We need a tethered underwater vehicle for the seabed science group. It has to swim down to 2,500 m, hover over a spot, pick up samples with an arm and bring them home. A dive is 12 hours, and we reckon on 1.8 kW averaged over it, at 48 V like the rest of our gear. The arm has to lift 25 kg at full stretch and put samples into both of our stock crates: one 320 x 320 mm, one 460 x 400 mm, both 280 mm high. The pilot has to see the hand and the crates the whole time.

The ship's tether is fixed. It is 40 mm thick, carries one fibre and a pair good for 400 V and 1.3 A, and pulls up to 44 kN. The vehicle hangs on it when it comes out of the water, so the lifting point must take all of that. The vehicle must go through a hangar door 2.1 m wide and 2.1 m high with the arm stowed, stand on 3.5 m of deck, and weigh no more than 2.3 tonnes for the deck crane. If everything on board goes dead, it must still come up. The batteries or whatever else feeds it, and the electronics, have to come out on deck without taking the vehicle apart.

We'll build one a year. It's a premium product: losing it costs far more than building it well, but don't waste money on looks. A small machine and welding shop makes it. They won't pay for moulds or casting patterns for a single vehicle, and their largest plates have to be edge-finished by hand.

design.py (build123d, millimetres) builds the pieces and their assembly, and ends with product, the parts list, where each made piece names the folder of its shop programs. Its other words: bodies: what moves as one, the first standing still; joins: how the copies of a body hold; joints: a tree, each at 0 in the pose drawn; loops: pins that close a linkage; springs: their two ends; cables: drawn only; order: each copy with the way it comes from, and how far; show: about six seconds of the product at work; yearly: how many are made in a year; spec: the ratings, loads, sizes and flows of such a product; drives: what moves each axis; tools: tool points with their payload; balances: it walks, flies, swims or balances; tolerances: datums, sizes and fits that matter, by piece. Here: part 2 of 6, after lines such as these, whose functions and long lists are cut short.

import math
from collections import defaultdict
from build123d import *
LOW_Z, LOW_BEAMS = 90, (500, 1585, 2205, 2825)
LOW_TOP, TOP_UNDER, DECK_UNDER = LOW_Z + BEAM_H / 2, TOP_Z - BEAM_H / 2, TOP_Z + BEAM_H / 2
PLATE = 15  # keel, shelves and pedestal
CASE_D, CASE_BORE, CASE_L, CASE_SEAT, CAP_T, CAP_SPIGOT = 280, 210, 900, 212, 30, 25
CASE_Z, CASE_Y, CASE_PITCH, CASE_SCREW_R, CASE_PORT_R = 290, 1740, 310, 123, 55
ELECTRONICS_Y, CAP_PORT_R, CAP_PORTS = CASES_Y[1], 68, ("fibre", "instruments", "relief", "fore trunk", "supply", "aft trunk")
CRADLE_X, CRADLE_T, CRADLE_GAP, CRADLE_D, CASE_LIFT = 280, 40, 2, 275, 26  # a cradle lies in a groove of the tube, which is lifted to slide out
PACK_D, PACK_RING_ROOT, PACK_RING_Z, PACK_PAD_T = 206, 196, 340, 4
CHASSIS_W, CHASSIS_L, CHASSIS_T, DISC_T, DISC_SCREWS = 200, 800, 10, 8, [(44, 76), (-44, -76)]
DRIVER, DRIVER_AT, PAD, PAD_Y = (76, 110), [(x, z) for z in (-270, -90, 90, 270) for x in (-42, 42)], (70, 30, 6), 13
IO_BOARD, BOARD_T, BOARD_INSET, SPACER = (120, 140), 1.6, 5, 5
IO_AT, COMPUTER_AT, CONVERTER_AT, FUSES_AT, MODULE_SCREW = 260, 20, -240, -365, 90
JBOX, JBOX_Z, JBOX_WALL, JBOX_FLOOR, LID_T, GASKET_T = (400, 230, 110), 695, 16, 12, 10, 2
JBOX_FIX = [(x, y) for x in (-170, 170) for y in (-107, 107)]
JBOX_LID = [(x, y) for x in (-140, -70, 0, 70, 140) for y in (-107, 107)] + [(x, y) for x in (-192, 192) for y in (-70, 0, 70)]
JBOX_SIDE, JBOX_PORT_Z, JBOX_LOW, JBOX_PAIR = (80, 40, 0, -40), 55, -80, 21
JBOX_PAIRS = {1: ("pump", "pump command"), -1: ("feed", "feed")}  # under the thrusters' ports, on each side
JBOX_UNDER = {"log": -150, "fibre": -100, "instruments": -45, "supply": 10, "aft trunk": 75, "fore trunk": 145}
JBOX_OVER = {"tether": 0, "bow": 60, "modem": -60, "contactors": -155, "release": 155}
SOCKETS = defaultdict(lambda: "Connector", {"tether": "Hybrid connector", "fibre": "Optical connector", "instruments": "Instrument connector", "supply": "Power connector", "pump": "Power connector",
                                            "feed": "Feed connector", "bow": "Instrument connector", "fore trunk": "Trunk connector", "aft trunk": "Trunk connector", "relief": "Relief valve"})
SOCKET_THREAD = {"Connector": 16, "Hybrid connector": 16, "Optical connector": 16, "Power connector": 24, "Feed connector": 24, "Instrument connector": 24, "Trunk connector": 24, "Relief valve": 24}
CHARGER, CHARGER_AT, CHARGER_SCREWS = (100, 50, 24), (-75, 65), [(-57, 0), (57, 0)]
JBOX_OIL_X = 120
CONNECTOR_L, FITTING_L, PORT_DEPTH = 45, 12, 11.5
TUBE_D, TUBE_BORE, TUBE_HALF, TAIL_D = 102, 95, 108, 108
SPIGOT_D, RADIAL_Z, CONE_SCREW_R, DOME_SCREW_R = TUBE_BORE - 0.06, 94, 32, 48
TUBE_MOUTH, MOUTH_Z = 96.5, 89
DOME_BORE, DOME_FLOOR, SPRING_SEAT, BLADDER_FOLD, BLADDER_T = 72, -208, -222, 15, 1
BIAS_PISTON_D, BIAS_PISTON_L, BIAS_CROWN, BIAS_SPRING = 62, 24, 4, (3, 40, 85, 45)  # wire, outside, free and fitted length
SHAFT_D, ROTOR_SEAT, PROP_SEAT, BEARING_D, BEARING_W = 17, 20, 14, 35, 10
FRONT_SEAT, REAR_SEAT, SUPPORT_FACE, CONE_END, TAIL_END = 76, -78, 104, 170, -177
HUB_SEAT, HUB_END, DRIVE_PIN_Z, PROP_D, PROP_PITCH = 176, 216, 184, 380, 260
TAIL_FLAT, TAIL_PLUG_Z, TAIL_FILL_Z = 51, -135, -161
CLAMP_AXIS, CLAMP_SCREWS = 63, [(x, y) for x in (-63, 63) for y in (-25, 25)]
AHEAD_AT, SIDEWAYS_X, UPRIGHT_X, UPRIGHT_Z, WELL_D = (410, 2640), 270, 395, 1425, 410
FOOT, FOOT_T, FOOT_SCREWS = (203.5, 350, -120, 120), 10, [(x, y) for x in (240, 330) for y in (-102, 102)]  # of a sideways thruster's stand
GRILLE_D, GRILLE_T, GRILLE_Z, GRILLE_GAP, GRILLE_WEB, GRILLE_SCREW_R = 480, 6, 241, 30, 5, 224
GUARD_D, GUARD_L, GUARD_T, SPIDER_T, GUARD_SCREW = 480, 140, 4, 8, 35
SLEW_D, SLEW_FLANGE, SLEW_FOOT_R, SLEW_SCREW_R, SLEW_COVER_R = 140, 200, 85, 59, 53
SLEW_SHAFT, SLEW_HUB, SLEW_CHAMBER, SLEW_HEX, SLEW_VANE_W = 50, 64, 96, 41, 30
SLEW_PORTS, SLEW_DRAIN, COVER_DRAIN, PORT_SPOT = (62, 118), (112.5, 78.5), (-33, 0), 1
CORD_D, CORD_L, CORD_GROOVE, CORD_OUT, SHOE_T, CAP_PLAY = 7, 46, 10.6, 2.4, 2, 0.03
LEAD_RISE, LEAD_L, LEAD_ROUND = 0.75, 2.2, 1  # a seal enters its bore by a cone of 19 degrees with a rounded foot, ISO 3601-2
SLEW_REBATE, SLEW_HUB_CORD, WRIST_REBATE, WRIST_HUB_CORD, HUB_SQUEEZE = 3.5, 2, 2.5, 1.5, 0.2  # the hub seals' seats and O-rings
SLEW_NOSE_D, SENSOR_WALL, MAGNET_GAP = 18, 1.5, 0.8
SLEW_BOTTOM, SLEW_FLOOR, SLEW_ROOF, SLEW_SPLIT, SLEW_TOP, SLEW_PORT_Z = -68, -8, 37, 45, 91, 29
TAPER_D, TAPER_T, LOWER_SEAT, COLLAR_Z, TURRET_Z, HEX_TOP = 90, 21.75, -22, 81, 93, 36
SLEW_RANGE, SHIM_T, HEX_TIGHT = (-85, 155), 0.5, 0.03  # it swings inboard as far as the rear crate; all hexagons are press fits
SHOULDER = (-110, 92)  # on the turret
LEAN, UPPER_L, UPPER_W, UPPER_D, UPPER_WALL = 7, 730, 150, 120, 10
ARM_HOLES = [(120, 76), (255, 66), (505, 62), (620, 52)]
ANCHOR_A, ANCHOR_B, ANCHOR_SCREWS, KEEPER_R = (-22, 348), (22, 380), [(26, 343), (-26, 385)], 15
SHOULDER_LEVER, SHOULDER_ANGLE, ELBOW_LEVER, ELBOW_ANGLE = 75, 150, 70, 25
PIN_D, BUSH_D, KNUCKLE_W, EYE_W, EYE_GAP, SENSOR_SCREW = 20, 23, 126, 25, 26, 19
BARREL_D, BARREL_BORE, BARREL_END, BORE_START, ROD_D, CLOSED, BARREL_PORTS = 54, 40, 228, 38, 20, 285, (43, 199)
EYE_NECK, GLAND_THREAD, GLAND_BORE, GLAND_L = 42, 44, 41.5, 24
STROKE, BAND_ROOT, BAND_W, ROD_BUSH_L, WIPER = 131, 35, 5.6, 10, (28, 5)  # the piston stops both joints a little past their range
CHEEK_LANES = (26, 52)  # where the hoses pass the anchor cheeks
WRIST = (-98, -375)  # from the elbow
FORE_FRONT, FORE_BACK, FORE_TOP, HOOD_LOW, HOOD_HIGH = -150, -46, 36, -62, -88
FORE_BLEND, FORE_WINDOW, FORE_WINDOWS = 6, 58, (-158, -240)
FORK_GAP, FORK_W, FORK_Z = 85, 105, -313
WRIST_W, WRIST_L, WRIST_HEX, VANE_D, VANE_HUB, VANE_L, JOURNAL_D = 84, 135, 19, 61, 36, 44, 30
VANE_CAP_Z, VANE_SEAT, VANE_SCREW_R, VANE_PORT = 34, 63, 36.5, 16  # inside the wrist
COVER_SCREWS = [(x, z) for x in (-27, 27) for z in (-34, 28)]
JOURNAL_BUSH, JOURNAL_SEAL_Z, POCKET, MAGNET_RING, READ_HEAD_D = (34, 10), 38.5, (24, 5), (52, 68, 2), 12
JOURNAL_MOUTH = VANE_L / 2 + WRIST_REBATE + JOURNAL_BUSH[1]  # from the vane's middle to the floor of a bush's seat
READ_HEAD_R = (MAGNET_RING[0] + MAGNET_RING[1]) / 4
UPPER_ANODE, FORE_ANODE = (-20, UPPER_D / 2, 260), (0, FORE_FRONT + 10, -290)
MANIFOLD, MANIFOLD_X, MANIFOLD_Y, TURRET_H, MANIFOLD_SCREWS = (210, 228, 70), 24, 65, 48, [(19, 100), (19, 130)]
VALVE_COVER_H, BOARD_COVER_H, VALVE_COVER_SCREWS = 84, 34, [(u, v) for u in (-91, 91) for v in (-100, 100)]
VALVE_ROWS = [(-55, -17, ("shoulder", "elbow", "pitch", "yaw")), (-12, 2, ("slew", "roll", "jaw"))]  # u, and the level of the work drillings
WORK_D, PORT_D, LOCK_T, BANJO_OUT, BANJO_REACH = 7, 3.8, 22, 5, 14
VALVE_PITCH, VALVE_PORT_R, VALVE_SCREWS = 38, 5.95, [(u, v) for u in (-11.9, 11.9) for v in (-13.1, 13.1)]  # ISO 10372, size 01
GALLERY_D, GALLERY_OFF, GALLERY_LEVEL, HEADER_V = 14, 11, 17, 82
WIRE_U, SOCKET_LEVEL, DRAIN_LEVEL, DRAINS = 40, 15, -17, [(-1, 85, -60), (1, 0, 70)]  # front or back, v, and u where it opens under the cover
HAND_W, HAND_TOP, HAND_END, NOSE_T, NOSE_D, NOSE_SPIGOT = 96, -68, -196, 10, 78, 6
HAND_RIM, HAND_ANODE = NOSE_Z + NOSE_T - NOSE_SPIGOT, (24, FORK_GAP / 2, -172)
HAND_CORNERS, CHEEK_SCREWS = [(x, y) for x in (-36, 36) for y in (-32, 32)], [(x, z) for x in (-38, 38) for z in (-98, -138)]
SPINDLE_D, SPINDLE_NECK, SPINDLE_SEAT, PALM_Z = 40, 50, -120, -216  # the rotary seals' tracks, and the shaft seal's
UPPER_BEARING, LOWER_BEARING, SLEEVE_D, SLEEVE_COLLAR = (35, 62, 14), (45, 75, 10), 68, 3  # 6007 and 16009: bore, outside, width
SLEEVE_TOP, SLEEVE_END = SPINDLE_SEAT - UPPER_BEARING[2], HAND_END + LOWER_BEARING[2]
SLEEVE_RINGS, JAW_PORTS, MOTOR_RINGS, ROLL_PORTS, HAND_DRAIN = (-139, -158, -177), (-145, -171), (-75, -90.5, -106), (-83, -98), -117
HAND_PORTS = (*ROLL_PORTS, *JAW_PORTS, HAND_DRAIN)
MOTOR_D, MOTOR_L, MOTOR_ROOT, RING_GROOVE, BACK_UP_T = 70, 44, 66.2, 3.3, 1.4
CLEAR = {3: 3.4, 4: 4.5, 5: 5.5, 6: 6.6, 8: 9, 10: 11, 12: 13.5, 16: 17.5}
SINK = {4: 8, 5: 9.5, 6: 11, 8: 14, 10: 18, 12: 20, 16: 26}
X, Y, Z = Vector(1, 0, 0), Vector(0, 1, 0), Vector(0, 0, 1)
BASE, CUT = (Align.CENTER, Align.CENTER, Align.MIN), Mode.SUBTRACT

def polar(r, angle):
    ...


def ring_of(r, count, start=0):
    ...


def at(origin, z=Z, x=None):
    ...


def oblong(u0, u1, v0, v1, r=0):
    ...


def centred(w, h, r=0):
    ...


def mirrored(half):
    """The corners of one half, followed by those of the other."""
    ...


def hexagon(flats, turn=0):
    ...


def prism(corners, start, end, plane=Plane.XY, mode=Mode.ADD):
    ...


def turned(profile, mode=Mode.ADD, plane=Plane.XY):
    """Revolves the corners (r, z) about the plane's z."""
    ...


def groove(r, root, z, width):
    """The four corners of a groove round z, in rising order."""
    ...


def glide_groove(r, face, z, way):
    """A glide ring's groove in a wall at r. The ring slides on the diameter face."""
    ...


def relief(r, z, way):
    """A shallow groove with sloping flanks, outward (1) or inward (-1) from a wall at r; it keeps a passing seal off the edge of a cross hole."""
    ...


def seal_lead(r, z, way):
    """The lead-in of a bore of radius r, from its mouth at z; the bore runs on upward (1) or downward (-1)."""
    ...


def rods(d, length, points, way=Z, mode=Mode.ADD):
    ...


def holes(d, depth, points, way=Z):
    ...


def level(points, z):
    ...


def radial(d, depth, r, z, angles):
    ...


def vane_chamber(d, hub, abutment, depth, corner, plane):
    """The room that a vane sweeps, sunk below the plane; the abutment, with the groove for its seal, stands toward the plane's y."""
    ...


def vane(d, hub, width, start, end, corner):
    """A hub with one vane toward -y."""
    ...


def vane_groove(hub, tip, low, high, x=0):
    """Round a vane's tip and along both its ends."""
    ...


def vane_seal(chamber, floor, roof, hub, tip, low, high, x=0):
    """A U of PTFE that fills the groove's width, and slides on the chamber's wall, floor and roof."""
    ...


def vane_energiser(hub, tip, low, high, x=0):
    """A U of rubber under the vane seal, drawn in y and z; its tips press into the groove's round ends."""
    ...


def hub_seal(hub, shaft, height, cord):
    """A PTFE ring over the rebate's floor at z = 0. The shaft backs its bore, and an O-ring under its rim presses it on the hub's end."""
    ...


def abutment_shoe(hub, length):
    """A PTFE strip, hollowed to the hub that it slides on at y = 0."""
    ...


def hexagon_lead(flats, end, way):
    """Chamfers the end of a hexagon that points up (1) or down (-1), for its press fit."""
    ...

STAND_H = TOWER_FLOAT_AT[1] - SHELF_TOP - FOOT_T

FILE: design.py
# ---------------------------------------------------------------- pressure cases


def make_case_tube():
    r, bore, seat, end = CASE_D / 2, CASE_BORE / 2, CASE_SEAT / 2, CASE_L / 2
    with BuildPart() as tube:
        half = [(bore, end - CAP_SPIGOT - 5), (seat, end - CAP_SPIGOT - 3), (seat, end - 3), (seat + 1, end), (r - 1, end), (r, end - 1), *groove(r, CRADLE_D / 2, CRADLE_X, CRADLE_T + 1)[::-1]]
        turned(half + [(u, -v) for u, v in reversed(half)])
        for s in (-1, 1):
            holes(8, 22, level(ring_of(CASE_SCREW_R, 4, 45), s * end), -s * Z)
    return tube.part


CAP_RING_Z, CAP_ANODE = -14, (0, 70)
ELECTRONICS_PORTS = dict(zip(CAP_PORTS, ring_of(CAP_PORT_R, 6, 30)))


def case_cap():
    r, spigot = CASE_D / 2, CASE_SEAT / 2 - 0.05
    turned([(0, -CAP_SPIGOT), (spigot - 1, -CAP_SPIGOT), (spigot, 1 - CAP_SPIGOT), *groove(spigot, 102, CAP_RING_Z, 6.6), (spigot, 0), (r, 0), (r, CAP_T - 3), (r - 3, CAP_T), (0, CAP_T)])
    holes(CLEAR[8], CAP_T, ring_of(CASE_SCREW_R, 4, 45))
    holes(SINK[8], 9, level(ring_of(CASE_SCREW_R, 4, 45), CAP_T), -Z)


def make_blind_cap():
    with BuildPart() as cap:
        case_cap()
        holes(8, 14, [(*CAP_ANODE, CAP_T)], -Z)
    return cap.part


def make_port_cap():
    with BuildPart() as cap:
        case_cap()
        holes(20, CAP_T + CAP_SPIGOT, level(ring_of(CASE_PORT_R, 3, 90), CAP_T), -Z)
        holes(24, 22, level(ring_of(CASE_PORT_R, 3, 90), CAP_T), -Z)
    return cap.part


def make_electronics_cap():
    """It carries the chassis and all its connectors, so that they are wired on the bench and slide in as one."""
    with BuildPart() as cap:
        case_cap()
        for name, port in ELECTRONICS_PORTS.items():
            thread = SOCKET_THREAD[SOCKETS[name]]
            holes(thread - 4, CAP_T + CAP_SPIGOT, [(*port, CAP_T)], -Z)
            holes(thread, 22, [(*port, CAP_T)], -Z)
        holes(6, 16, level(DISC_SCREWS, -CAP_SPIGOT))
    return cap.part


def make_pack_pad():
    return make_ring(PACK_D - 24, PACK_D - 2, PACK_PAD_T)


def make_case_cradle():
    first, last, top = LOW_BEAMS[1], LOW_BEAMS[3], CASE_Z - LOW_TOP
    with BuildPart() as cradle:
        prism(oblong(-(last - first) / 2 - 25, (last - first) / 2 + 25, -top, -CRADLE_GAP, 5), -CRADLE_T / 2, CRADLE_T / 2)
        holes(CRADLE_D, CRADLE_T, [((k - 1.5) * CASE_PITCH, 0, -CRADLE_T / 2) for k in range(4)])
        holes(CLEAR[12], top, [(k * CASE_PITCH, -top, 0) for k in range(-2, 3)], Y)
    return cradle.part


def board_holes(size):
    return [(x * (size[0] / 2 - BOARD_INSET), y * (size[1] / 2 - BOARD_INSET)) for x in (-1, 1) for y in (-1, 1)]


def make_chassis_plate():
    with BuildPart() as plate:
        prism(centred(CHASSIS_W, CHASSIS_L), 0, CHASSIS_T)
        holes(3, CHASSIS_T, [(x + u, y + v) for x, y in DRIVER_AT for u, v in board_holes(DRIVER)] + [(u, IO_AT + v) for u, v in board_holes(IO_BOARD)])
        holes(5, CHASSIS_T, [(s * MODULE_SCREW, y) for s in (-1, 1) for y in (COMPUTER_AT, CONVERTER_AT, FUSES_AT)])
    return plate.part


def make_chassis_disc():
    with BuildPart() as disc:
        rods(CASE_BORE - 1, DISC_T, [(0, 0)])
        holes(30, DISC_T, ELECTRONICS_PORTS.values())
        holes(CLEAR[6], DISC_T, DISC_SCREWS)
    return disc.part


def circuit_board(size):
    with BuildPart() as board:
        prism(centred(*size), 0, BOARD_T)
        holes(3.2, BOARD_T, board_holes(size))
    return board.part


def make_thruster_driver():
    return circuit_board(DRIVER)


# Where the boards' plugs stand, and how high.
DRIVER_PLUGS = {"supply": (-31, 36.6, 16), "motor": (0, 47, 16), "Hall": (13, -49, 7), "bus": (-21.5, -49, 7)}
IO_SUPPLY, IO_BUS, PLUG_H = (-50, 19.25), (-50, -7.5), 7
IO_OUTPUTS, IO_INPUTS = [(12 * k - 42, -58) for k in range(8)], [(15 * k - 37.5, 58) for k in range(6)]
VALVE_OUTPUTS = [(14 * k - 42, -58) for k in range(7)]


def make_switch_board():
    """Eight switched outputs and six sensor inputs; its watchdog holds the contactors."""
    return circuit_board(IO_BOARD)


def make_valve_driver():
    """Seven full bridges for the arm's valves, and the inputs of its six joint sensors."""
    return circuit_board(IO_BOARD)


def make_thermal_pad():
    """Squeezed by a sixth; the putty flows, and leaves the board unbent."""
    with BuildPart() as pad:
        prism(centred(*PAD[:2]), 0, PAD[2])
    return pad.part


# ---------------------------------------------------------------- junction box


def jbox_ports():
    """Mouth, way out and kind of each connector."""
    w, h = JBOX[0] / 2, JBOX[1] / 2
    return ([((s * w, y, JBOX_PORT_Z), s * X, "Connector") for s in (-1, 1) for y in JBOX_SIDE]
            + [((s * w, JBOX_LOW, JBOX_PORT_Z + k * JBOX_PAIR), s * X, SOCKETS[name]) for s, pair in JBOX_PAIRS.items() for k, name in zip((-1, 1), pair)]
            + [((x, s * h, JBOX_PORT_Z), s * Y, SOCKETS[name]) for s, row in ((-1, JBOX_UNDER), (1, JBOX_OVER)) for name, x in row.items()])


def jbox_room():
    return centred(JBOX[0] - 2 * JBOX_WALL, JBOX[1] - 2 * JBOX_WALL, 18)


def make_junction_box():
    with BuildPart() as box:
        prism(centred(*JBOX[:2], 15), 0, JBOX[2])
        prism(jbox_room(), JBOX_FLOOR, JBOX[2], mode=CUT)
        holes(6, 18, level(JBOX_LID, JBOX[2]), -Z)
        holes(8, 22, JBOX_FIX)
        holes(4, 9, [(s * 150, 0, JBOX_FLOOR) for s in (-1, 1)] + [(CHARGER_AT[0] + x, CHARGER_AT[1] + y, JBOX_FLOOR) for x, y in CHARGER_SCREWS], -Z)
        for mouth, way, socket in jbox_ports():
            holes(SOCKET_THREAD[socket], JBOX_WALL + 8, [mouth], -way)
        holes(8, JBOX_WALL, [(s * JBOX_OIL_X, JBOX[1] / 2, JBOX_PORT_Z) for s in (-1, 1)], -Y)  # to the compensator, and to fill
    return box.part


def make_junction_gasket():
    with BuildPart() as gasket:
        prism(centred(*JBOX[:2], 15), 0, GASKET_T)
        prism(jbox_room(), 0, GASKET_T, mode=CUT)
        holes(CLEAR[6], GASKET_T, JBOX_LID)
    return gasket.part


def make_junction_lid():
    with BuildPart() as lid:
        prism(centred(*JBOX[:2], 15), 0, LID_T)
        holes(CLEAR[6], LID_T, JBOX_LID)
    return lid.part


# ---------------------------------------------------------------- thruster

RADIAL_ANGLES, FRONT_RING_Z, REAR_RING_Z, CONE_RING_Z = (60, 180, 300), 78, -83, 100
BEARING_END, BLADDER_Z = FRONT_SEAT + 2 * BEARING_W, TAIL_END + 4.6
COLLAR_R, COLLAR_START = TUBE_MOUTH / 2 - 0.05, MOUTH_Z + 0.3  # where a support fills the tube's mouth
BIAS_PISTON_Z = SPRING_SEAT + BIAS_SPRING[3] + BIAS_CROWN


def make_thruster_tube():
    """Both mouths are wider than the O-rings, down past the screw holes."""
    r, bore, mouth = TUBE_D / 2, TUBE_BORE / 2, TUBE_MOUTH / 2
    with BuildPart() as tube:
        half = [(bore, MOUTH_Z - 2.5), (mouth, MOUTH_Z), (mouth, TUBE_HALF - 1.5), (mouth + 0.5, TUBE_HALF), (r, TUBE_HALF)]
        turned(half + [(u, -v) for u, v in reversed(half)])
        for s in (-1, 1):
            radial(CLEAR[5], 5, r, s * RADIAL_Z, RADIAL_ANGLES)
    return tube.part


def make_front_support():
    r = SPIGOT_D / 2
    with BuildPart() as support:
        turned([(14, 70), (r - 1, 70), (r, 71), *groove(r, 45.1, FRONT_RING_Z, 4), (r, COLLAR_START), (COLLAR_R, COLLAR_START + 1), (COLLAR_R, SUPPORT_FACE), (25.6, SUPPORT_FACE), (25, SUPPORT_FACE - 1.5),
                (25, BEARING_END), (BEARING_D / 2 + 0.5, BEARING_END), (BEARING_D / 2, BEARING_END - 0.5), (BEARING_D / 2, FRONT_SEAT), (14, FRONT_SEAT)])
        radial(5, 14, COLLAR_R, RADIAL_Z, RADIAL_ANGLES)
        holes(5, 16, level(ring_of(CONE_SCREW_R, 3), SUPPORT_FACE), -Z)
    return support.part


def make_output_cone():
    r, foot = TUBE_D / 2, BEARING_END + 0.1
    with BuildPart() as cone:
        turned([(15.5, foot), (24.4, foot), (24.95, foot + 0.6), *groove(24.95, 22.6, CONE_RING_Z, 4), (24.95, SUPPORT_FACE), (COLLAR_R - 0.3, SUPPORT_FACE), (COLLAR_R - 0.3, TUBE_HALF + 0.3), (r, TUBE_HALF + 0.3), (r, 128), (38, CONE_END),
                (11, CONE_END), (10.5, CONE_END - 0.5), (10.5, CONE_END - 12), (9.5, CONE_END - 12), (9.5, 147), (15, 147), (15, 139), (15.5, 137)])
        holes(CLEAR[5], 20, level(ring_of(CONE_SCREW_R, 3), SUPPORT_FACE))
        holes(SINK[5], 60, level(ring_of(CONE_SCREW_R, 3), 118))
    return cone.part


def make_rear_support():
    r, tail = SPIGOT_D / 2, TAIL_D / 2
    with BuildPart() as support:
        turned([(43, TAIL_END), (tail, TAIL_END), (tail, -TUBE_HALF), (COLLAR_R, -TUBE_HALF), (COLLAR_R, -COLLAR_START - 1), (r, -COLLAR_START), *groove(r, 45.1, REAR_RING_Z, 4), (r, REAR_SEAT - 1), (r - 1, REAR_SEAT),
                (BEARING_D / 2 + 0.5, REAR_SEAT), (BEARING_D / 2 + 0.01, REAR_SEAT - 0.5), (BEARING_D / 2 + 0.01, REAR_SEAT - 11), (13, REAR_SEAT - 11), (13, -104), (39, -104), (39, BLADDER_Z), (43, BLADDER_Z)])
        prism(oblong(TAIL_FLAT, tail + 1, -tail, tail), TAIL_END, -TUBE_HALF, mode=CUT)
        prism(oblong(-tail, tail, TAIL_FLAT, tail + 1), TAIL_END, -TUBE_HALF, mode=CUT)
        holes(6, 7, [(0, TAIL_FLAT, TAIL_PLUG_Z)], -Y)  # for the anode
        radial(5, 14, COLLAR_R, -RADIAL_Z, RADIAL_ANGLES)
        holes(12, 30, [(28, 0, REAR_SEAT)], -Z)
        holes(16, 16, [(TAIL_FLAT, 0, TAIL_PLUG_Z)], -X)
        holes(8, 16, [(TAIL_FLAT, 0, TAIL_FILL_Z)], -X)
        holes(5, 17, level(ring_of(DOME_SCREW_R, 3, 60), TAIL_END))
    return support.part


def make_end_dome():
    tail, bore, seat = TAIL_D / 2, DOME_BORE / 2, BIAS_SPRING[1] / 2 + 0.5
    with BuildPart() as dome:
        turned([(4, -230), (tail, -230, 46), (tail, TAIL_END), (42.9, TAIL_END), (42.9, TAIL_END + 3), (bore, TAIL_END + 3), (bore, DOME_FLOOR), (seat, DOME_FLOOR), (seat, SPRING_SEAT), (4, SPRING_SEAT)])
        holes(CLEAR[5], 20, level(ring_of(DOME_SCREW_R, 3, 60), TAIL_END), -Z)
        with BuildSketch(Plane.XY.offset(TAIL_END - 13)):
            with PolarLocations(DOME_SCREW_R + 8, 3, 60):
                SlotCenterToCenter(16, 10.5)
        extrude(amount=-45, mode=CUT)
    return dome.part


def make_bias_piston():
    """Its spring presses it into the diaphragm with 120 N, which holds the oil 0.35 bar over the sea. It gives 80 cm3 and takes 35."""
    r, seat = BIAS_PISTON_D / 2, BIAS_SPRING[1] / 2 + 0.5
    with BuildPart() as piston:
        turned([(0, 0), (r, 0, 3), (r, 1 - BIAS_PISTON_L), (r - 1, -BIAS_PISTON_L), (seat, -BIAS_PISTON_L), (seat, -BIAS_CROWN), (0, -BIAS_CROWN)])
    return piston.part


def make_thruster_shaft():
    r, seat, prop, end = SHAFT_D / 2, ROTOR_SEAT / 2, PROP_SEAT / 2 - 0.02, HUB_END - 2
    with BuildPart() as shaft:
        turned([(0, REAR_SEAT - 12), (r - 0.8, REAR_SEAT - 12), (r, REAR_SEAT - 11), (r, REAR_SEAT), (seat, REAR_SEAT), (seat, FRONT_SEAT), (r, FRONT_SEAT), *groove(r, 8.1, BEARING_END + 0.55, 1.1),
                (r, HUB_SEAT - 2), (r - 0.6, HUB_SEAT), (prop, HUB_SEAT), (prop, end - 0.6), (prop - 0.6, end), (2.5, end), (2.5, end - 17), (0, end - 17)])
        holes(4, PROP_SEAT, [(-PROP_SEAT / 2, 0, DRIVE_PIN_Z)], X)
    return shaft.part


def make_hub_cone():
    with BuildPart() as cone:
        turned([(2.75, -1.5), (6.9, -1.5), (6.9, 0), (22, 0), (17, 16, 40), (7, 34), (4.75, 34), (4.75, 16), (2.75, 16)])
    return cone.part


def make_thruster_clamp():
    with BuildPart() as clamp:
        prism(oblong(-75, 75, -CLAMP_AXIS, -1, 4), -40, 40)
        holes(TUBE_D, 80, [(0, 0, -40)])
        holes(CLEAR[8], CLAMP_AXIS, [(x, -CLAMP_AXIS, z) for x, z in CLAMP_SCREWS], Y)
    return clamp.part


def make_guard_spider():
    with BuildPart() as spider:
        with BuildSketch():
            Circle(GUARD_D / 2)
            Circle(GUARD_D / 2 - 20, mode=CUT)
            Circle(95)
            for angle in (30, 90, 150):
                Rectangle(GUARD_D - 30, 18, rotation=angle)
            Circle(TUBE_D / 2 + 6, mode=CUT)
        extrude(amount=SPIDER_T)
        holes(CLEAR[6], SPIDER_T, [(s * GUARD_SCREW, -CLAMP_AXIS - PLATE / 2) for s in (-1, 1)])
    return spider.part


def make_guard_ring():
    """Rolled from strip and welded at its seam."""
    r = GUARD_D / 2 - 5
    with BuildPart() as ring:
        turned(oblong(r - GUARD_T, r, 0, GUARD_L))
    return ring.part


def grille(rings):
    """Cuts gaps, narrower than the tether, from the well's rim inward, and a hole in the middle."""
    outside = [WELL_D / 2 - GRILLE_WEB - k * (GRILLE_GAP + GRILLE_WEB) for k in range(rings + 1)]
    with BuildSketch() as gaps:
        for r in outside[:-1]:
            Circle(r)
            Circle(r - GRILLE_GAP, mode=CUT)
        for angle in (30, 90, 150):
            Rectangle(WELL_D, 8, rotation=angle, mode=CUT)
        Circle(outside[-1])
    extrude(gaps.sketch, amount=GRILLE_T, mode=CUT)


GRILLE_SCREWS = ring_of(GRILLE_SCREW_R, 4, 45)


def make_well_grille():
    with BuildPart() as disc:
        rods(GRILLE_D, GRILLE_T, [(0, 0)])
        grille(5)
        holes(CLEAR[8], GRILLE_T, GRILLE_SCREWS)
    return disc.part


def make_tunnel_grille():
    with BuildPart() as disc:
        rods(WELL_D + 30, GRILLE_T, [(0, 0)])
        prism(oblong(FOOT[2] + 10, FOOT[3] - 10, -STAND_H, 0), 0, GRILLE_T)
        grille(4)
    return disc.part


# ---------------------------------------------------------------- arm: slew unit

UPPER_SEAT, SLEW_RINGS, SLEW_END = COLLAR_Z - TAPER_T, (-16, 48, COLLAR_Z + 6), -61
TAPER_SEAT, SLEW_SCREWS = TAPER_D / 2 - 0.015, ring_of(SLEW_SCREW_R, 8)
POCKET_FLOOR = SENSOR_WALL - 6  # in the cover
SLEW_NOSE_END = SLEW_BOTTOM + POCKET_FLOOR + MAGNET_GAP  # the shaft's nose brings the magnet up to the sensor


def oil_port(r, depth, z, angles):
    """Spot face, M8 x 1 and a drilling, in a round wall."""
    radial(15, PORT_SPOT, r, z, angles)
    radial(8, PORT_SPOT + PORT_DEPTH, r, z, angles)
    radial(4, depth, r, z, angles)


def make_slew_housing():
    r, seat, bore = SLEW_D / 2, TAPER_SEAT, SLEW_SHAFT / 2 + 0.05
    rebate, ledge = SLEW_HUB / 2 + 0.05, SLEW_FLOOR - SLEW_REBATE
    with BuildPart() as housing:
        turned([(seat + 0.8, SLEW_BOTTOM), (r - 1, SLEW_BOTTOM), (r, SLEW_BOTTOM + 1), (r, 0), (SLEW_FLANGE / 2, 0), (SLEW_FLANGE / 2, 19), (SLEW_FLANGE / 2 - 1, 20), (r, 20), (r, SLEW_SPLIT), (50.8, SLEW_SPLIT), (50, SLEW_SPLIT - 2), (50, SLEW_ROOF),
                (bore, SLEW_ROOF), (bore, LOWER_SEAT), (seat, LOWER_SEAT), (seat, SLEW_BOTTOM + 2)])
        vane_chamber(SLEW_CHAMBER, SLEW_HUB, 30, SLEW_ROOF - SLEW_FLOOR, 6.5, Plane.XY.offset(SLEW_ROOF))
        turned([(0, SLEW_FLOOR), (rebate, SLEW_FLOOR), (rebate, ledge), (bore + 0.8, ledge), (bore, ledge - 2), (0, ledge - 2)], CUT)
        holes(12, 20, ring_of(SLEW_FOOT_R, 4, 45))
        holes(8, 22, level(SLEW_SCREWS, SLEW_SPLIT), -Z)
        holes(5, 15, level(ring_of(SLEW_COVER_R, 4, 45), SLEW_BOTTOM))
        oil_port(r, 26, SLEW_PORT_Z, SLEW_PORTS)
    return housing.part


def make_slew_cap():
    """Its flange is screwed down on the housing; its foot stands a hair over the abutment and the chamber's rim."""
    r, seat, bore, foot, flange = SLEW_D / 2, TAPER_SEAT, SLEW_SHAFT / 2 + 0.05, SLEW_ROOF + CAP_PLAY, SLEW_SPLIT
    rebate, ledge = SLEW_HUB / 2 + 0.05, SLEW_ROOF + SLEW_REBATE
    with BuildPart() as cap:
        turned([(bore, ledge + 2), (bore + 0.8, ledge), (rebate, ledge), (rebate, foot), (49.65, foot), (49.95, foot + 0.5), *groove(49.95, 48, SLEW_ROOF + 4, 3.3), (49.95, flange), (r, flange), (r, SLEW_TOP - 2), (r - 2, SLEW_TOP),
                (seat + 0.8, SLEW_TOP), (seat, SLEW_TOP - 2), (seat, UPPER_SEAT), (bore, UPPER_SEAT)])
        holes(CLEAR[8], 20, level(SLEW_SCREWS, SLEW_SPLIT))
        holes(SINK[8], 40, level(SLEW_SCREWS, SLEW_SPLIT + 15))
        oil_port(r, 27, SLEW_DRAIN[1], SLEW_DRAIN[:1])
    return cap.part


SLEW_VANE, VANE_ROOT, VANE_SEAL_X = (SLEW_FLOOR + 0.1, SLEW_ROOF - 0.1), SLEW_SHAFT / 2 + 0.2, 8
VANE_SCREWS, VANE_SCREW_SEAT = [(-6, z) for z in (4, 25)], 37
SLEW_SEAL, SLEW_MIDDLE = (SLEW_HUB, 47.3, *SLEW_VANE, VANE_SEAL_X), sum(SLEW_RANGE) / 2


def make_slew_shaft():
    """The turret is pressed on the hexagon and screwed against the shoulder under it, so that its screw doesn't load the bearings."""
    r, hub, top, (low, high) = SLEW_SHAFT / 2, SLEW_HUB / 2, TURRET_Z + HEX_TOP - 0.5, SLEW_VANE
    with BuildPart() as shaft:
        turned([(0, SLEW_NOSE_END + 3), (3, SLEW_NOSE_END + 3), (3, SLEW_NOSE_END), (SLEW_NOSE_D / 2, SLEW_NOSE_END), (SLEW_NOSE_D / 2, SLEW_END), (r - 1, SLEW_END), (r, SLEW_END + 1),
                *glide_groove(r, SLEW_SHAFT, SLEW_RINGS[0], -1), (r, low), (hub, low), (hub, high), (r, high),
                *glide_groove(r, SLEW_SHAFT, SLEW_RINGS[1], -1), *groove(r, 22.6, SLEW_RINGS[2], 4), (r, TURRET_Z - 1), (r - 0.4, TURRET_Z), (0, TURRET_Z)])
        prism(hexagon(SLEW_HEX + HEX_TIGHT, SLEW_MIDDLE), TURRET_Z, top)
        hexagon_lead(SLEW_HEX, top, 1)
        prism(oblong(-SLEW_VANE_W / 2, SLEW_VANE_W / 2, -hub - 1, -VANE_ROOT), low, high, mode=CUT)
        holes(8, 19, [(x, -VANE_ROOT, z) for x, z in VANE_SCREWS], Y)
        holes(12, 30, [(0, 0, top)], -Z)
    return shaft.part


def make_slew_vane():
    tip = SLEW_CHAMBER / 2 - 0.05
    with BuildPart() as blade:
        with BuildSketch(Plane.XY.offset(SLEW_VANE[0])) as section:
            with Locations((0, -VANE_ROOT)):
                Rectangle(SLEW_VANE_W - 0.15, tip, align=(Align.CENTER, Align.MAX))
            Circle(tip, mode=Mode.INTERSECT)
        extrude(section.sketch, amount=SLEW_VANE[1] - SLEW_VANE[0])
        vane_groove(*SLEW_SEAL)
        holes(CLEAR[8], tip, [(x, -tip, z) for x, z in VANE_SCREWS], Y)
        holes(SINK[8], tip - VANE_SCREW_SEAT, [(x, -tip, z) for x, z in VANE_SCREWS], Y)
    return blade.part


def make_slew_vane_seal():
    return vane_seal(SLEW_CHAMBER, SLEW_FLOOR, SLEW_ROOF, *SLEW_SEAL)


def make_slew_energiser():
    return vane_energiser(*SLEW_SEAL)


def make_slew_hub_seal():
    return hub_seal(SLEW_HUB, SLEW_SHAFT, SLEW_REBATE + SLEW_VANE[0] - SLEW_FLOOR, SLEW_HUB_CORD)


def make_slew_shoe():
    return abutment_shoe(SLEW_HUB, SLEW_ROOF - SLEW_FLOOR)


def make_slew_collar():
    r, h = SLEW_SHAFT / 2 + 0.02, TURRET_Z - COLLAR_Z - SHIM_T
    with BuildPart() as collar:
        turned([(r + 0.8, 0), (30, 0), (34.5, 0.5), (35, 1.5), (35, h), (r, h), (r, 2)])
    return collar.part

def make_slew_cover():
    with BuildPart() as cover:
        turned([(0, -6), (61, -6), (62, -5), (62, 0), (44.93, 0), *groove(44.93, 43.4, 3, 2.7), (44.93, 5.5), (44.4, 6), (0, 6)])
        holes(SLEW_NOSE_D + 2, 12, [(0, 0, POCKET_FLOOR)])
        holes(CLEAR[5], 6, ring_of(SLEW_COVER_R, 4, 45), -Z)
        holes(4, 9.5, [(s * SENSOR_SCREW, 0, -6) for s in (-1, 1)])
        holes(8, 12, [(*COVER_DRAIN, -6)])
    return cover.part


def make_turret_washer():
    with BuildPart() as washer:
        turned([(6.75, 0), (30, 0), (30, 10), (13.6, 10), (6.75, 3.15)])
    return washer.part


# ---------------------------------------------------------------- arm: turret and valve box

SHOULDER_LUG_ANGLE = 90 + LEAN + math.degrees(math.atan2(-ANCHOR_A[0], ANCHOR_A[1])) + SHOULDER_ANGLE
SHOULDER_LUG = tuple(a + b for a, b in zip(SHOULDER, polar(SHOULDER_LEVER, SHOULDER_LUG_ANGLE)))
ELBOW_LUG = polar(ELBOW_LEVER, 270 + LEAN + math.degrees(math.atan2(ANCHOR_B[0], UPPER_L - ANCHOR_B[1])) - ELBOW_ANGLE)
SET_SCREW_X = 38


def make_turret():
    (y, z), half = SHOULDER, KNUCKLE_W / 2
    with BuildPart() as turret:
        prism([(-162, 0, 20), (-162, 45, 30), (y - 32, z + 32, 30), (y + 32, z + 32, 30), (y + 50, TURRET_H, 12), (150, TURRET_H, 4), (150, 22, 4), (70, 0, 30)], -half, half, Plane.YZ)
        prism([(-EYE_GAP / 2, -170), (EYE_GAP / 2, -170), (EYE_GAP / 2, -90, 11), (-EYE_GAP / 2, -90, 11)], 0, 130, mode=CUT)
        prism(hexagon(SLEW_HEX), 0, HEX_TOP, mode=CUT)
        holes(64, TURRET_H - HEX_TOP, [(0, 0, HEX_TOP)])
        holes(PIN_D + 0.02, KNUCKLE_W, [(-half, *SHOULDER), (-half, *SHOULDER_LUG)], X)
        holes(6, 32, [(SET_SCREW_X, y, z + 32)], -Z)
        holes(6, SHOULDER_LUG[1], [(SET_SCREW_X, SHOULDER_LUG[0], 0)])
        holes(CLEAR[10], TURRET_H, MANIFOLD_SCREWS)
        holes(SINK[10], 30, MANIFOLD_SCREWS)
    return turret.part


VALVES = {name: (u, VALVE_PITCH * (k - (len(names) - 1) / 2)) for u, _, names in VALVE_ROWS for k, name in enumerate(names)}
WORK_PORTS = {name: [(-MANIFOLD[0] / 2, VALVES[name][1] + s * VALVE_PITCH / 4, z) for s in (-1, 1)] for _, z, names in VALVE_ROWS for name in names}
MANIFOLD_ANODE = (MANIFOLD[0] / 2, 45, DRAIN_LEVEL)
SUPPLY_PORTS = [(MANIFOLD[0] / 2, s * HEADER_V, GALLERY_LEVEL) for s in (-1, 1)]  # pressure, return
DRAIN_PORTS = [(s * MANIFOLD[0] / 2, v, DRAIN_LEVEL) for s, v, _ in DRAINS]  # from the hand, to the pump


def gallery_mouths(s):
    """Pressure galleries (-1) are drilled from below, return galleries (1) from above, so that each meets only its own header."""
    return [(row[0] + s * GALLERY_OFF, s * MANIFOLD[1] / 2, GALLERY_LEVEL) for row in VALVE_ROWS]


def make_valve_manifold():
    """Seven valves on one face, their board on the other; both lie in drain oil."""
    w, h, t = (v / 2 for v in MANIFOLD)
    with BuildPart() as manifold:
        prism(centred(2 * w, 2 * h, 12), -t, t)
        for s, port in zip((-1, 1), SUPPLY_PORTS):
            holes(GALLERY_D, h + VALVES["yaw"][1] + 4, gallery_mouths(s), -s * Y)
            holes(16, 16, gallery_mouths(s), -s * Y)
            holes(GALLERY_D - 1, w - gallery_mouths(s)[0][0], [port], -X)
            holes(16, 18, [port], -X)
            holes(PORT_D, t + GALLERY_LEVEL - 1, [(u + s * VALVE_PORT_R, v, -t) for u, v in VALVES.values()])
            holes(6, 18, level(VALVE_COVER_SCREWS, s * t), -s * Z)
        for u, z, names in VALVE_ROWS:
            ports = [port for name in names for port in WORK_PORTS[name]]
            holes(PORT_D, t + z, [(u, VALVES[name][1] + s * VALVE_PORT_R, -t) for name in names for s in (-1, 1)])
            holes(WORK_D, w + u + 3, ports, X)
            holes(8, PORT_DEPTH, ports, X)
        for (s, v, u), port in zip(DRAINS, DRAIN_PORTS):
            holes(5, t + DRAIN_LEVEL, [(u, v, -t)])
            holes(5, w - s * u + 3, [port], -s * X)
            holes(8, PORT_DEPTH, [port], -s * X)
        holes(4, 11, [(u + a, v + b, -t) for u, v in VALVES.values() for a, b in VALVE_SCREWS])
        holes(20, 2 * t, [(WIRE_U, 0, -t)])
        holes(16, 20, [(w, 0, SOCKET_LEVEL)], -X)
        holes(12, w - WIRE_U, [(w, 0, SOCKET_LEVEL)], -X)
        holes(16, 20, [(WIRE_U, h, -SOCKET_LEVEL)], -Y)
        holes(12, t - SOCKET_LEVEL + 6, [(WIRE_U, h - 22, -t)])
        holes(3, 9, level(board_holes(IO_BOARD), t), -Z)
        holes(6, 10, [MANIFOLD_ANODE], -X)
        holes(10, 24, [(y - MANIFOLD_Y, -h, x - MANIFOLD_X) for x, y in MANIFOLD_SCREWS], Y)
    return manifold.part


def valve_room():
    return centred(MANIFOLD[0] - 20, MANIFOLD[1] - 20, 45)


def bleed_port(height):
    return 0, MANIFOLD[1] / 2, height - 16


def oil_cover(height):
    """The air is let out at the top as the box fills."""
    with BuildPart() as cover:
        prism(centred(*MANIFOLD[:2], 12), 0, height)
        chamfer(cover.edges().group_by(Axis.Z)[-1], 4)
        prism(valve_room(), 0, height - 6, mode=CUT)
        holes(CLEAR[6], height, VALVE_COVER_SCREWS)
        holes(SINK[6], 8, level(VALVE_COVER_SCREWS, height), -Z)
        holes(8, 12, [bleed_port(height)], -Y)
    return cover.part


def make_valve_cover():
    return oil_cover(VALVE_COVER_H)


def make_board_cover():
    return oil_cover(BOARD_COVER_H)


def make_valve_gasket():
    with BuildPart() as gasket:
        prism(centred(*MANIFOLD[:2], 12), 0, GASKET_T)
        prism(valve_room(), 0, GASKET_T, mode=CUT)
        holes(CLEAR[6], GASKET_T, VALVE_COVER_SCREWS)
    return gasket.part


# ---------------------------------------------------------------- arm: links and cylinders


def make_upper_arm():
    half, deep, inner = UPPER_W / 2, UPPER_D / 2, UPPER_W / 2 - UPPER_WALL
    with BuildPart() as arm:
        prism(centred(UPPER_W, UPPER_D, 8), -50, UPPER_L + 40)
        prism(centred(2 * inner, UPPER_D - 2 * UPPER_WALL), -50, UPPER_L + 40, mode=CUT)
        prism(mirrored([(44, -46, 42), (deep, 118), (deep, UPPER_L - 158), (34, UPPER_L + 36, 34)]), -half, half, Plane.YZ, Mode.INTERSECT)
        for end, root in ((-60, 130), (UPPER_L + 50, UPPER_L - 170)):
            prism(mirrored([(inner, end), (inner, root, 12)]), -deep, deep, Plane.XZ, CUT)
        prism(mirrored([(58, 100), (58, 200, 20), (30, 230, 20), (30, 335, 12)]), 0, deep, Plane.XZ, CUT)  # the shoulder cylinder swings out through the front
        prism(oblong(-30, 30, UPPER_L - 200, UPPER_L - 140, 20), 0, deep, Plane.XZ, CUT)
        for z, d in ARM_HOLES:
            holes(d, UPPER_W, [(-half, 0, z)], X)
        holes(BUSH_D, UPPER_W, [(-half, 0, 0), (-half, 0, UPPER_L)], X)
        holes(PIN_D + 0.02, UPPER_W, [(-half, *ANCHOR_A), (-half, *ANCHOR_B)], X)
        holes(CLEAR[8], UPPER_W, [(-half, *p) for p in ANCHOR_SCREWS], X)
        holes(4, UPPER_WALL, [(-half, s * SENSOR_SCREW, z) for s in (-1, 1) for z in (0, UPPER_L)] + [(-half, y, z + KEEPER_R) for y, z in (ANCHOR_A, ANCHOR_B)], X)
        holes(6, UPPER_WALL, [UPPER_ANODE], -Y)
    return arm.part


def make_anchor_cheek():
    """Brings the upper arm's wall up to the cylinders' eyes."""
    thick, low, high = UPPER_W / 2 - UPPER_WALL - EYE_GAP / 2, ANCHOR_A[1] - 21, ANCHOR_B[1] + 21
    with BuildPart() as cheek:
        prism(oblong(-46, 46, low, high, 16), 0, thick)
        holes(PIN_D + 0.02, thick, [ANCHOR_A, ANCHOR_B])
        holes(8, 20, ANCHOR_SCREWS)
        holes(8, 20, level(ANCHOR_SCREWS, thick), -Z)
        holes(18, high - low, [(0, low, x - EYE_GAP / 2) for x in CHEEK_LANES], Y)  # for the hoses
    return cheek.part


def pin_profile(length):
    r = PIN_D / 2 - 0.01
    return [(r - 0.8, 0), (r, 1), (r, length - 1), (r - 0.8, length)]


def make_pivot_pin():
    with BuildPart() as pin:
        turned([(0, 3), (3, 3), (3, 0), *pin_profile(UPPER_W - 1), (0, UPPER_W - 1)])
    return pin.part


def make_lever_pin():
    with BuildPart() as pin:
        turned([(0, 0), *pin_profile(KNUCKLE_W - 1), (0, KNUCKLE_W - 1)])
    return pin.part


def make_anchor_pin():
    r = PIN_D / 2 - 0.01
    with BuildPart() as pin:
        turned([(0, -5), (19, -5), (20, -4), (20, 0), (r, 0), *groove(r, 9.5, UPPER_W + 0.75, 1.3), (r, UPPER_W + 4), (r - 0.8, UPPER_W + 5), (0, UPPER_W + 5)])
        holes(CLEAR[4], 5, [(KEEPER_R, 0, -5)])
    return pin.part


def make_cylinder_barrel():
    """Its mouth is wider down past the port, so that the piston's seal doesn't touch the port's edge; each step of the bore has a lead-in."""
    r, bore, mouth, thread = BARREL_D / 2, BARREL_BORE / 2, GLAND_BORE / 2, GLAND_THREAD / 2
    with BuildPart() as barrel:
        turned([(0, -21), (r, -21), (r, BARREL_END), (thread + LEAD_RISE, BARREL_END), (thread, BARREL_END - LEAD_L), (thread, BARREL_END - 12), (thread + 0.3, BARREL_END - 12), (thread + 0.3, BARREL_END - 15),
                *seal_lead(mouth, BARREL_END - 15, -1), *seal_lead(bore, BARREL_PORTS[1] - 4, -1), (bore, BORE_START), (0, BORE_START)])
        prism([(-21, 30), (-21, -21, 21), (21, -21, 21), (21, 30), (40, 30), (40, -30), (-40, -30), (-40, 30)], -r, r, Plane.YZ, CUT)
        for s in (-1, 1):
            prism(oblong(s * EYE_W / 2, s * 30, -30, 30), -30, 30, mode=CUT)
        holes(BUSH_D, 2 * r, [(-r, 0, 0)], X)
        holes(13, PORT_SPOT, [(r, 0, z) for z in BARREL_PORTS], -X)
        holes(6, 9, [(r, 0, z) for z in BARREL_PORTS], -X)
    return barrel.part


PISTON_Z, PISTON_L = BORE_START - CLOSED, BARREL_END - GLAND_L - BORE_START - STROKE  # from the rod's pin
BAND_Z, PISTON_SEAL_Z, ROD_SEAL_Z, WIPER_Z = PISTON_Z + 11, PISTON_Z + 19, -6, 3


def make_cylinder_piston():
    r, piston = ROD_D / 2 - 0.02, BARREL_BORE / 2 - 0.15
    with BuildPart() as rod:
        turned([(0, PISTON_Z), (piston - 2, PISTON_Z), (piston - 2, PISTON_Z + 5), (piston, PISTON_Z + 6), *groove(piston, BAND_ROOT / 2, BAND_Z, BAND_W), *glide_groove(piston, BARREL_BORE, PISTON_SEAL_Z, -1),
                (piston, PISTON_Z + PISTON_L), (r, PISTON_Z + PISTON_L), (r, -EYE_NECK - 1.5), (r - 0.5, -EYE_NECK),
                (6.8, -EYE_NECK), (6.8, 3 - EYE_NECK), (8, 3 - EYE_NECK), (8, 19 - EYE_NECK), (7, 20 - EYE_NECK), (0, 20 - EYE_NECK)])
    return rod.part


def make_cylinder_gland():
    """From the oil outward it holds a bush, the rod's seal and a wiper."""
    r, bore, spigot, thread, bush, wiper = BARREL_D / 2, ROD_D / 2 + 0.1, GLAND_BORE / 2 - 0.03, GLAND_THREAD / 2, BUSH_D / 2, WIPER[0] / 2
    with BuildPart() as gland:
        turned([(bore, ROD_BUSH_L - GLAND_L), (bush, ROD_BUSH_L - GLAND_L), (bush, 0.5 - GLAND_L), (bush + 0.4, -GLAND_L), (spigot - 0.5, -GLAND_L), (spigot, 0.5 - GLAND_L), *groove(spigot, GLAND_BORE / 2 - 2, -20.5, 3.3), (spigot, -12), (thread - 1, -12),
                (thread, -11), (thread, -3), (20.8, -3), (20.8, 0), (r, 0), (r, 7), (r - 1, 8), (wiper + 0.4, 8), (wiper, 7.5), (wiper, WIPER_Z), (bore, WIPER_Z), *glide_groove(bore, ROD_D, ROD_SEAL_Z, 1)[::-1]])
        holes(4, 5, level(ring_of(20, 2), 8), -Z)  # for a pin spanner
    return gland.part


def make_rod_eye():
    """Screwed home on the rod with thread lock."""
    with BuildPart() as eye:
        prism(mirrored([(13, -EYE_NECK), (13, -24, 12), (20, -12, 12), (20, 20, 20)]), -EYE_W / 2, EYE_W / 2, Plane.YZ)
        holes(BUSH_D, EYE_W, [(-EYE_W / 2, 0, 0)], X)
        holes(16, 25, [(0, 0, -EYE_NECK)])
    return eye.part


HOOD = Plane((0, (FORE_FRONT + HOOD_HIGH) / 2, (HOOD_LOW + FORE_TOP) / 2), x_dir=X, z_dir=(0, HOOD_LOW - FORE_TOP, HOOD_HIGH - FORE_FRONT))
HOOD_SCREWS = [(x, y) for x in (-48, 48) for y in (-42, 0, 42)] + [(x, 42) for x in (-16, 16)]
HOOD_POCKET, HOOD_DRAIN, HOOD_DRAIN_AT = (70, 40), (10, 75), (0, -28)  # diameter and depth of each
HOSE_BLOCK_Z, HOSE_BLOCK_SCREW, HOSE_EYES = -215, 33, [(12, 46), (-12, 46)]  # from the forearm's front wall
FORE_PLAN = mirrored([(FORK_W / 2, WRIST[1] - 60), (FORK_W / 2, FORK_Z), (KNUCKLE_W / 2, -110), (KNUCKLE_W / 2, 50)])


def make_forearm():
    (y, z), half, gap = WRIST, KNUCKLE_W / 2, FORK_GAP / 2
    with BuildPart() as arm:
        prism(FORE_PLAN, -50, -FORE_FRONT, Plane.XZ)
        fillet([edge for edge in arm.edges().group_by(Axis.Y)[0] if abs(edge.center().X) > 1], FORE_BLEND)
        prism([(FORE_FRONT, z - 52, 50), (FORE_BACK, z - 52, 50), (FORE_BACK, -96, 11), (0, -96, 22), (36, -40, 30), (36, FORE_TOP, 36), (HOOD_HIGH, FORE_TOP), (FORE_FRONT, HOOD_LOW)], -half, half, Plane.YZ, Mode.INTERSECT)
        prism(mirrored([(gap, z - 60), (gap, -122, 17)]), -FORE_BACK, -FORE_FRONT - 10, Plane.XZ, CUT)
        prism(mirrored([(gap, z - 60), (gap, FORK_Z, 11)]), -FORE_BACK, 160, Plane.XZ, CUT)
        prism(oblong(-EYE_GAP / 2, EYE_GAP / 2, -110, 50), -50, -FORE_BACK, Plane.XZ, CUT)
        holes(FORE_WINDOW, 12, [(0, FORE_FRONT, v) for v in FORE_WINDOWS], Y)
        with Locations(*[at((0, FORE_FRONT, v), Y) for v in FORE_WINDOWS]):
            Cone(FORE_WINDOW / 2 + 1, FORE_WINDOW / 2, 1, align=BASE, mode=CUT)
        holes(52, KNUCKLE_W, [(-half, y + 4, -165), (-half, y + 4, -255)], X)
        holes(PIN_D + 0.02, KNUCKLE_W, [(-half, 0, 0), (-half, *ELBOW_LUG)], X)
        prism([(y + u, z + v) for u, v in hexagon(WRIST_HEX + 0.05)], -half, half, Plane.YZ, CUT)
        holes(6, FORE_TOP, [(SET_SCREW_X, 0, FORE_TOP)], -Z)
        holes(6, ELBOW_LUG[1] + 96, [(SET_SCREW_X, ELBOW_LUG[0], -96)])
        holes(*HOOD_POCKET, [HOOD.origin], -HOOD.z_dir)  # lightens the knuckle, under the hood
        holes(*HOOD_DRAIN, [HOOD.from_local_coords((*HOOD_DRAIN_AT, -HOOD_POCKET[1]))], -HOOD.z_dir)  # the pocket floods and drains by the slot for the rod eye
        holes(4, 12, [HOOD.from_local_coords(p) for p in HOOD_SCREWS], -HOOD.z_dir)
        holes(5, 10, [(s * HOSE_BLOCK_SCREW, FORE_FRONT, HOSE_BLOCK_Z) for s in (-1, 1)], Y)
        holes(6, 10, [FORE_ANODE], -Y)
        holes(READ_HEAD_D, half, [(0, y, z + READ_HEAD_R)], -X)
    return arm.part


def make_elbow_hood():
    with BuildPart() as hood:
        prism(centred(KNUCKLE_W - 6, 112, 5), 0, 3)
        holes(CLEAR[4], 3, HOOD_SCREWS)
    return hood.part


def make_hose_block():
    """A fairlead: the two sleeves end in its eyes, and their hoses run on unbroken."""
    with BuildPart() as block:
        prism(mirrored([(40, 0), (40, 12), (25, 12, 3), (25, 60, 12)]), -10, 10)
        holes(18, 20, level(HOSE_EYES, -10))
        holes(CLEAR[5], 12, [(s * HOSE_BLOCK_SCREW, 0, 0) for s in (-1, 1)], Y)
    return block.part


# ---------------------------------------------------------------- arm: wrist

# The block's two ends are alike. Each has its vane's axis along z, its ports toward -y, and the block's body toward -x.
WRIST_ENDS = (at((0, 0, 0), X, Z), at((0, 0, -WRIST_L), Y, -Z))
VANE_CAP_SCREWS, WRIST_SEAL = ring_of(VANE_SCREW_R, 12, 15), (VANE_HUB, VANE_D / 2 - 0.05, 0.05 - VANE_L / 2, VANE_L / 2 - 0.05)


def make_wrist_block():
    half, bore = WRIST_W / 2, JOURNAL_D / 2 + 0.05
    with BuildPart() as block:
        prism(centred(WRIST_W, WRIST_W), -WRIST_L - half, half)
        for end in WRIST_ENDS:
            plane = Plane(end)
            spot = lambda *p: plane.from_local_coords(p)
            prism([(0, -half), (half, -half, 18), (half, half, 8), (0, half), (0, 50), (50, 50), (50, -50), (0, -50)], -half, half, plane, CUT)
            prism(oblong(-46, 50, -50, 50), VANE_CAP_Z, half, plane, CUT)
            turned([(0, VANE_CAP_Z), *seal_lead(VANE_SEAT / 2, VANE_CAP_Z, -1), (VANE_SEAT / 2, VANE_L / 2), (0, VANE_L / 2)], CUT, plane)
            vane_chamber(VANE_D, VANE_HUB, 20, VANE_L, 5.5, Plane(spot(0, 0, VANE_L / 2), x_dir=-plane.x_dir, z_dir=plane.z_dir))
            holes(VANE_HUB + 0.1, WRIST_REBATE, [spot(0, 0, -VANE_L / 2)], -plane.z_dir)
            holes(JOURNAL_BUSH[0], WRIST_REBATE + JOURNAL_BUSH[1], [spot(0, 0, -VANE_L / 2)], -plane.z_dir)
            turned([(0, -JOURNAL_MOUTH), *seal_lead(bore, -JOURNAL_MOUTH, -1), (bore, -half), (0, -half)], CUT, plane)
            with BuildSketch(plane.offset(-half)) as recess:
                Circle(MAGNET_RING[1] / 2 + 0.05)
                Circle(MAGNET_RING[0] / 2 - 0.05, mode=CUT)
            extrude(recess.sketch, amount=MAGNET_RING[2], mode=CUT)
            holes(5, 17, [spot(*p, VANE_CAP_Z) for p in VANE_CAP_SCREWS], -plane.z_dir)
            holes(8, 22, [spot(s * VANE_PORT, -half, 0) for s in (-1, 1)], plane.y_dir)
            holes(4, 10, [spot(z, half, x) for x, z in COVER_SCREWS], -plane.y_dir)
            holes(*POCKET, [spot(0, half, 0)], -plane.y_dir)  # for the encoder's amplifier
    return block.part


def make_vane_rotor():
    r, end, (low, high) = JOURNAL_D / 2 - 0.02, FORK_GAP / 2 - 0.05, WRIST_SEAL[2:]
    with BuildPart() as rotor:
        turned([(0, -end), (r - 0.6, -end), (r, 0.6 - end), *[c for s in (-1, 1) for c in glide_groove(r, JOURNAL_D, s * JOURNAL_SEAL_Z, -1)], (r, end - 0.6), (r - 0.6, end), (0, end)])
        vane(VANE_D, VANE_HUB, 11, low, high, 6.5)
        vane_groove(*WRIST_SEAL)
        prism(hexagon(WRIST_HEX + 0.05, 30), -end, end, mode=CUT)
    return rotor.part


def make_wrist_vane_seal():
    return vane_seal(VANE_D, -VANE_L / 2, VANE_L / 2, *WRIST_SEAL)


def make_wrist_energiser():
    return vane_energiser(*WRIST_SEAL)


def make_wrist_hub_seal():
    return hub_seal(VANE_HUB, JOURNAL_D, WRIST_REBATE + VANE_L / 2 - WRIST_SEAL[3], WRIST_HUB_CORD)


def make_wrist_shoe():
    return abutment_shoe(VANE_HUB, VANE_L)


def make_vane_cap():
    """Its flange is screwed down on the block; its foot stands a hair over the abutment and the chamber's rim."""
    r, spigot, bore, roof, top = WRIST_W / 2, VANE_SEAT / 2 - 0.03, JOURNAL_D / 2 + 0.05, VANE_L / 2 - VANE_CAP_Z, WRIST_W / 2 - VANE_CAP_Z
    foot, mouth = roof + CAP_PLAY, JOURNAL_MOUTH - VANE_CAP_Z
    with BuildPart() as cap:
        turned([(bore + LEAD_RISE, foot), (spigot - 0.3, foot), (spigot, foot + 0.5), *groove(spigot, 29.5, -7, 3.3), (spigot, 0), (r, 0), (r, top), (bore, top), *seal_lead(bore, mouth, 1)[::-1]])
        holes(VANE_HUB + 0.1, WRIST_REBATE, [(0, 0, roof)])
        holes(JOURNAL_BUSH[0], WRIST_REBATE + JOURNAL_BUSH[1], [(0, 0, roof)])
        holes(CLEAR[5], top, VANE_CAP_SCREWS)
        holes(9, 5.2, level(VANE_CAP_SCREWS, top), -Z)
    return cap.part


def make_hexagon_pin():
    """Milled to a press fit in rotor and fork."""
    with BuildPart() as pin:
        prism(hexagon(WRIST_HEX + 0.05 + HEX_TIGHT), -FORK_W / 2, FORK_W / 2)
        for s in (-1, 1):
            hexagon_lead(WRIST_HEX, s * FORK_W / 2, s)
            holes(6, 18, [(0, 0, s * FORK_W / 2)], -s * Z)
    return pin.part


def make_wrist_boss():
    with BuildPart() as boss:
        turned([(3.3, 0), (22, 0), (22, 6), (19, 9), (5.5, 9), (5.5, 3), (3.3, 3)])
    return boss.part


def make_sensor_cover():
    with BuildPart() as cover:
        prism(oblong(-33, 33, -40, 34, 4), 0, 3)
        holes(CLEAR[4], 3, COVER_SCREWS)
        holes(9, 3, [(0, 0)])  # the amplifier's two moulded tails
    return cover.part


# ---------------------------------------------------------------- arm: hand


def make_hand_cheek():
    with BuildPart() as cheek:
        prism(mirrored([(HAND_W / 2, -150, 8), (HAND_W / 2, -70, 60), (36, 38, 37)]), 0, (FORK_W - FORK_GAP) / 2)
        prism(hexagon(WRIST_HEX + 0.05), 0, 10, mode=CUT)
        holes(READ_HEAD_D, 10, [(0, -READ_HEAD_R)])
        holes(CLEAR[6], 10, CHEEK_SCREWS)
    return cheek.part


def make_hand_housing():
    """Its bore narrows in steps from the nose, so that no bearing is pressed over a face that seals."""
    nose, lower, sleeve, upper, motor = NOSE_D / 2, LOWER_BEARING[1] / 2, SLEEVE_D / 2, UPPER_BEARING[1] / 2, MOTOR_D / 2 + 0.02
    low_step, high_step, floor = SLEEVE_END + SLEEVE_COLLAR + 0.5, SLEEVE_TOP + 0.5, HAND_TOP - MOTOR_L - 2
    with BuildPart() as housing:
        prism(centred(HAND_W, FORK_GAP, 5), HAND_RIM, HAND_TOP)
        turned([(0, HAND_RIM), (nose + 0.6, HAND_RIM), (nose, HAND_RIM + 1), (nose, HAND_END), (lower + 0.4, HAND_END), (lower, HAND_END + 1), (lower, low_step),
                (sleeve + 0.8, low_step), (sleeve, low_step + 2.2), *[c for z in sorted(JAW_PORTS) for c in relief(sleeve, z, 1)], (sleeve, high_step),
                (upper + 0.4, high_step), (upper, high_step + 1), (upper, SPINDLE_SEAT), (upper - 3, SPINDLE_SEAT), (upper - 3, floor),
                (motor, floor), *[c for z in sorted(ROLL_PORTS) for c in relief(motor, z, 1)], (motor, HAND_TOP - 2.2), (motor + 0.8, HAND_TOP), (0, HAND_TOP)], CUT)
        holes(5, 15, level(HAND_CORNERS, HAND_TOP), -Z)
        holes(5, 15, level(HAND_CORNERS, HAND_RIM))
        holes(6, 8, [HAND_ANODE], -Y)
        for s in (-1, 1):
            holes(6, 15, [(x, s * FORK_GAP / 2, z) for x, z in CHEEK_SCREWS], -s * Y)
        holes(8, PORT_DEPTH - 1, [(HAND_W / 2, 0, z) for z in HAND_PORTS], -X)
        holes(4, 22, [(HAND_W / 2, 0, z) for z in HAND_PORTS], -X)
    return housing.part


NOSE_RING_Z = NOSE_T - 2.9


def make_hand_nose():
    """Its spigot centres the shaft seal, seals the oil in, and keeps the pressed bearings from creeping out."""
    spigot, flange = NOSE_D / 2 - 0.03, NOSE_T - NOSE_SPIGOT
    with BuildPart() as nose:
        prism(centred(HAND_W, FORK_GAP, 5), 0, flange)
        turned([(0, flange), (spigot, flange), *groove(spigot, NOSE_D / 2 - 1.6, NOSE_RING_Z, 2.7), (spigot, NOSE_T - 0.5), (spigot - 0.5, NOSE_T), (0, NOSE_T)])
        turned([(0, 0), (32.5, 0), (32.5, NOSE_T - 0.8), (32.9, NOSE_T), (0, NOSE_T)], CUT)
        holes(CLEAR[5], flange, HAND_CORNERS)
    return nose.part
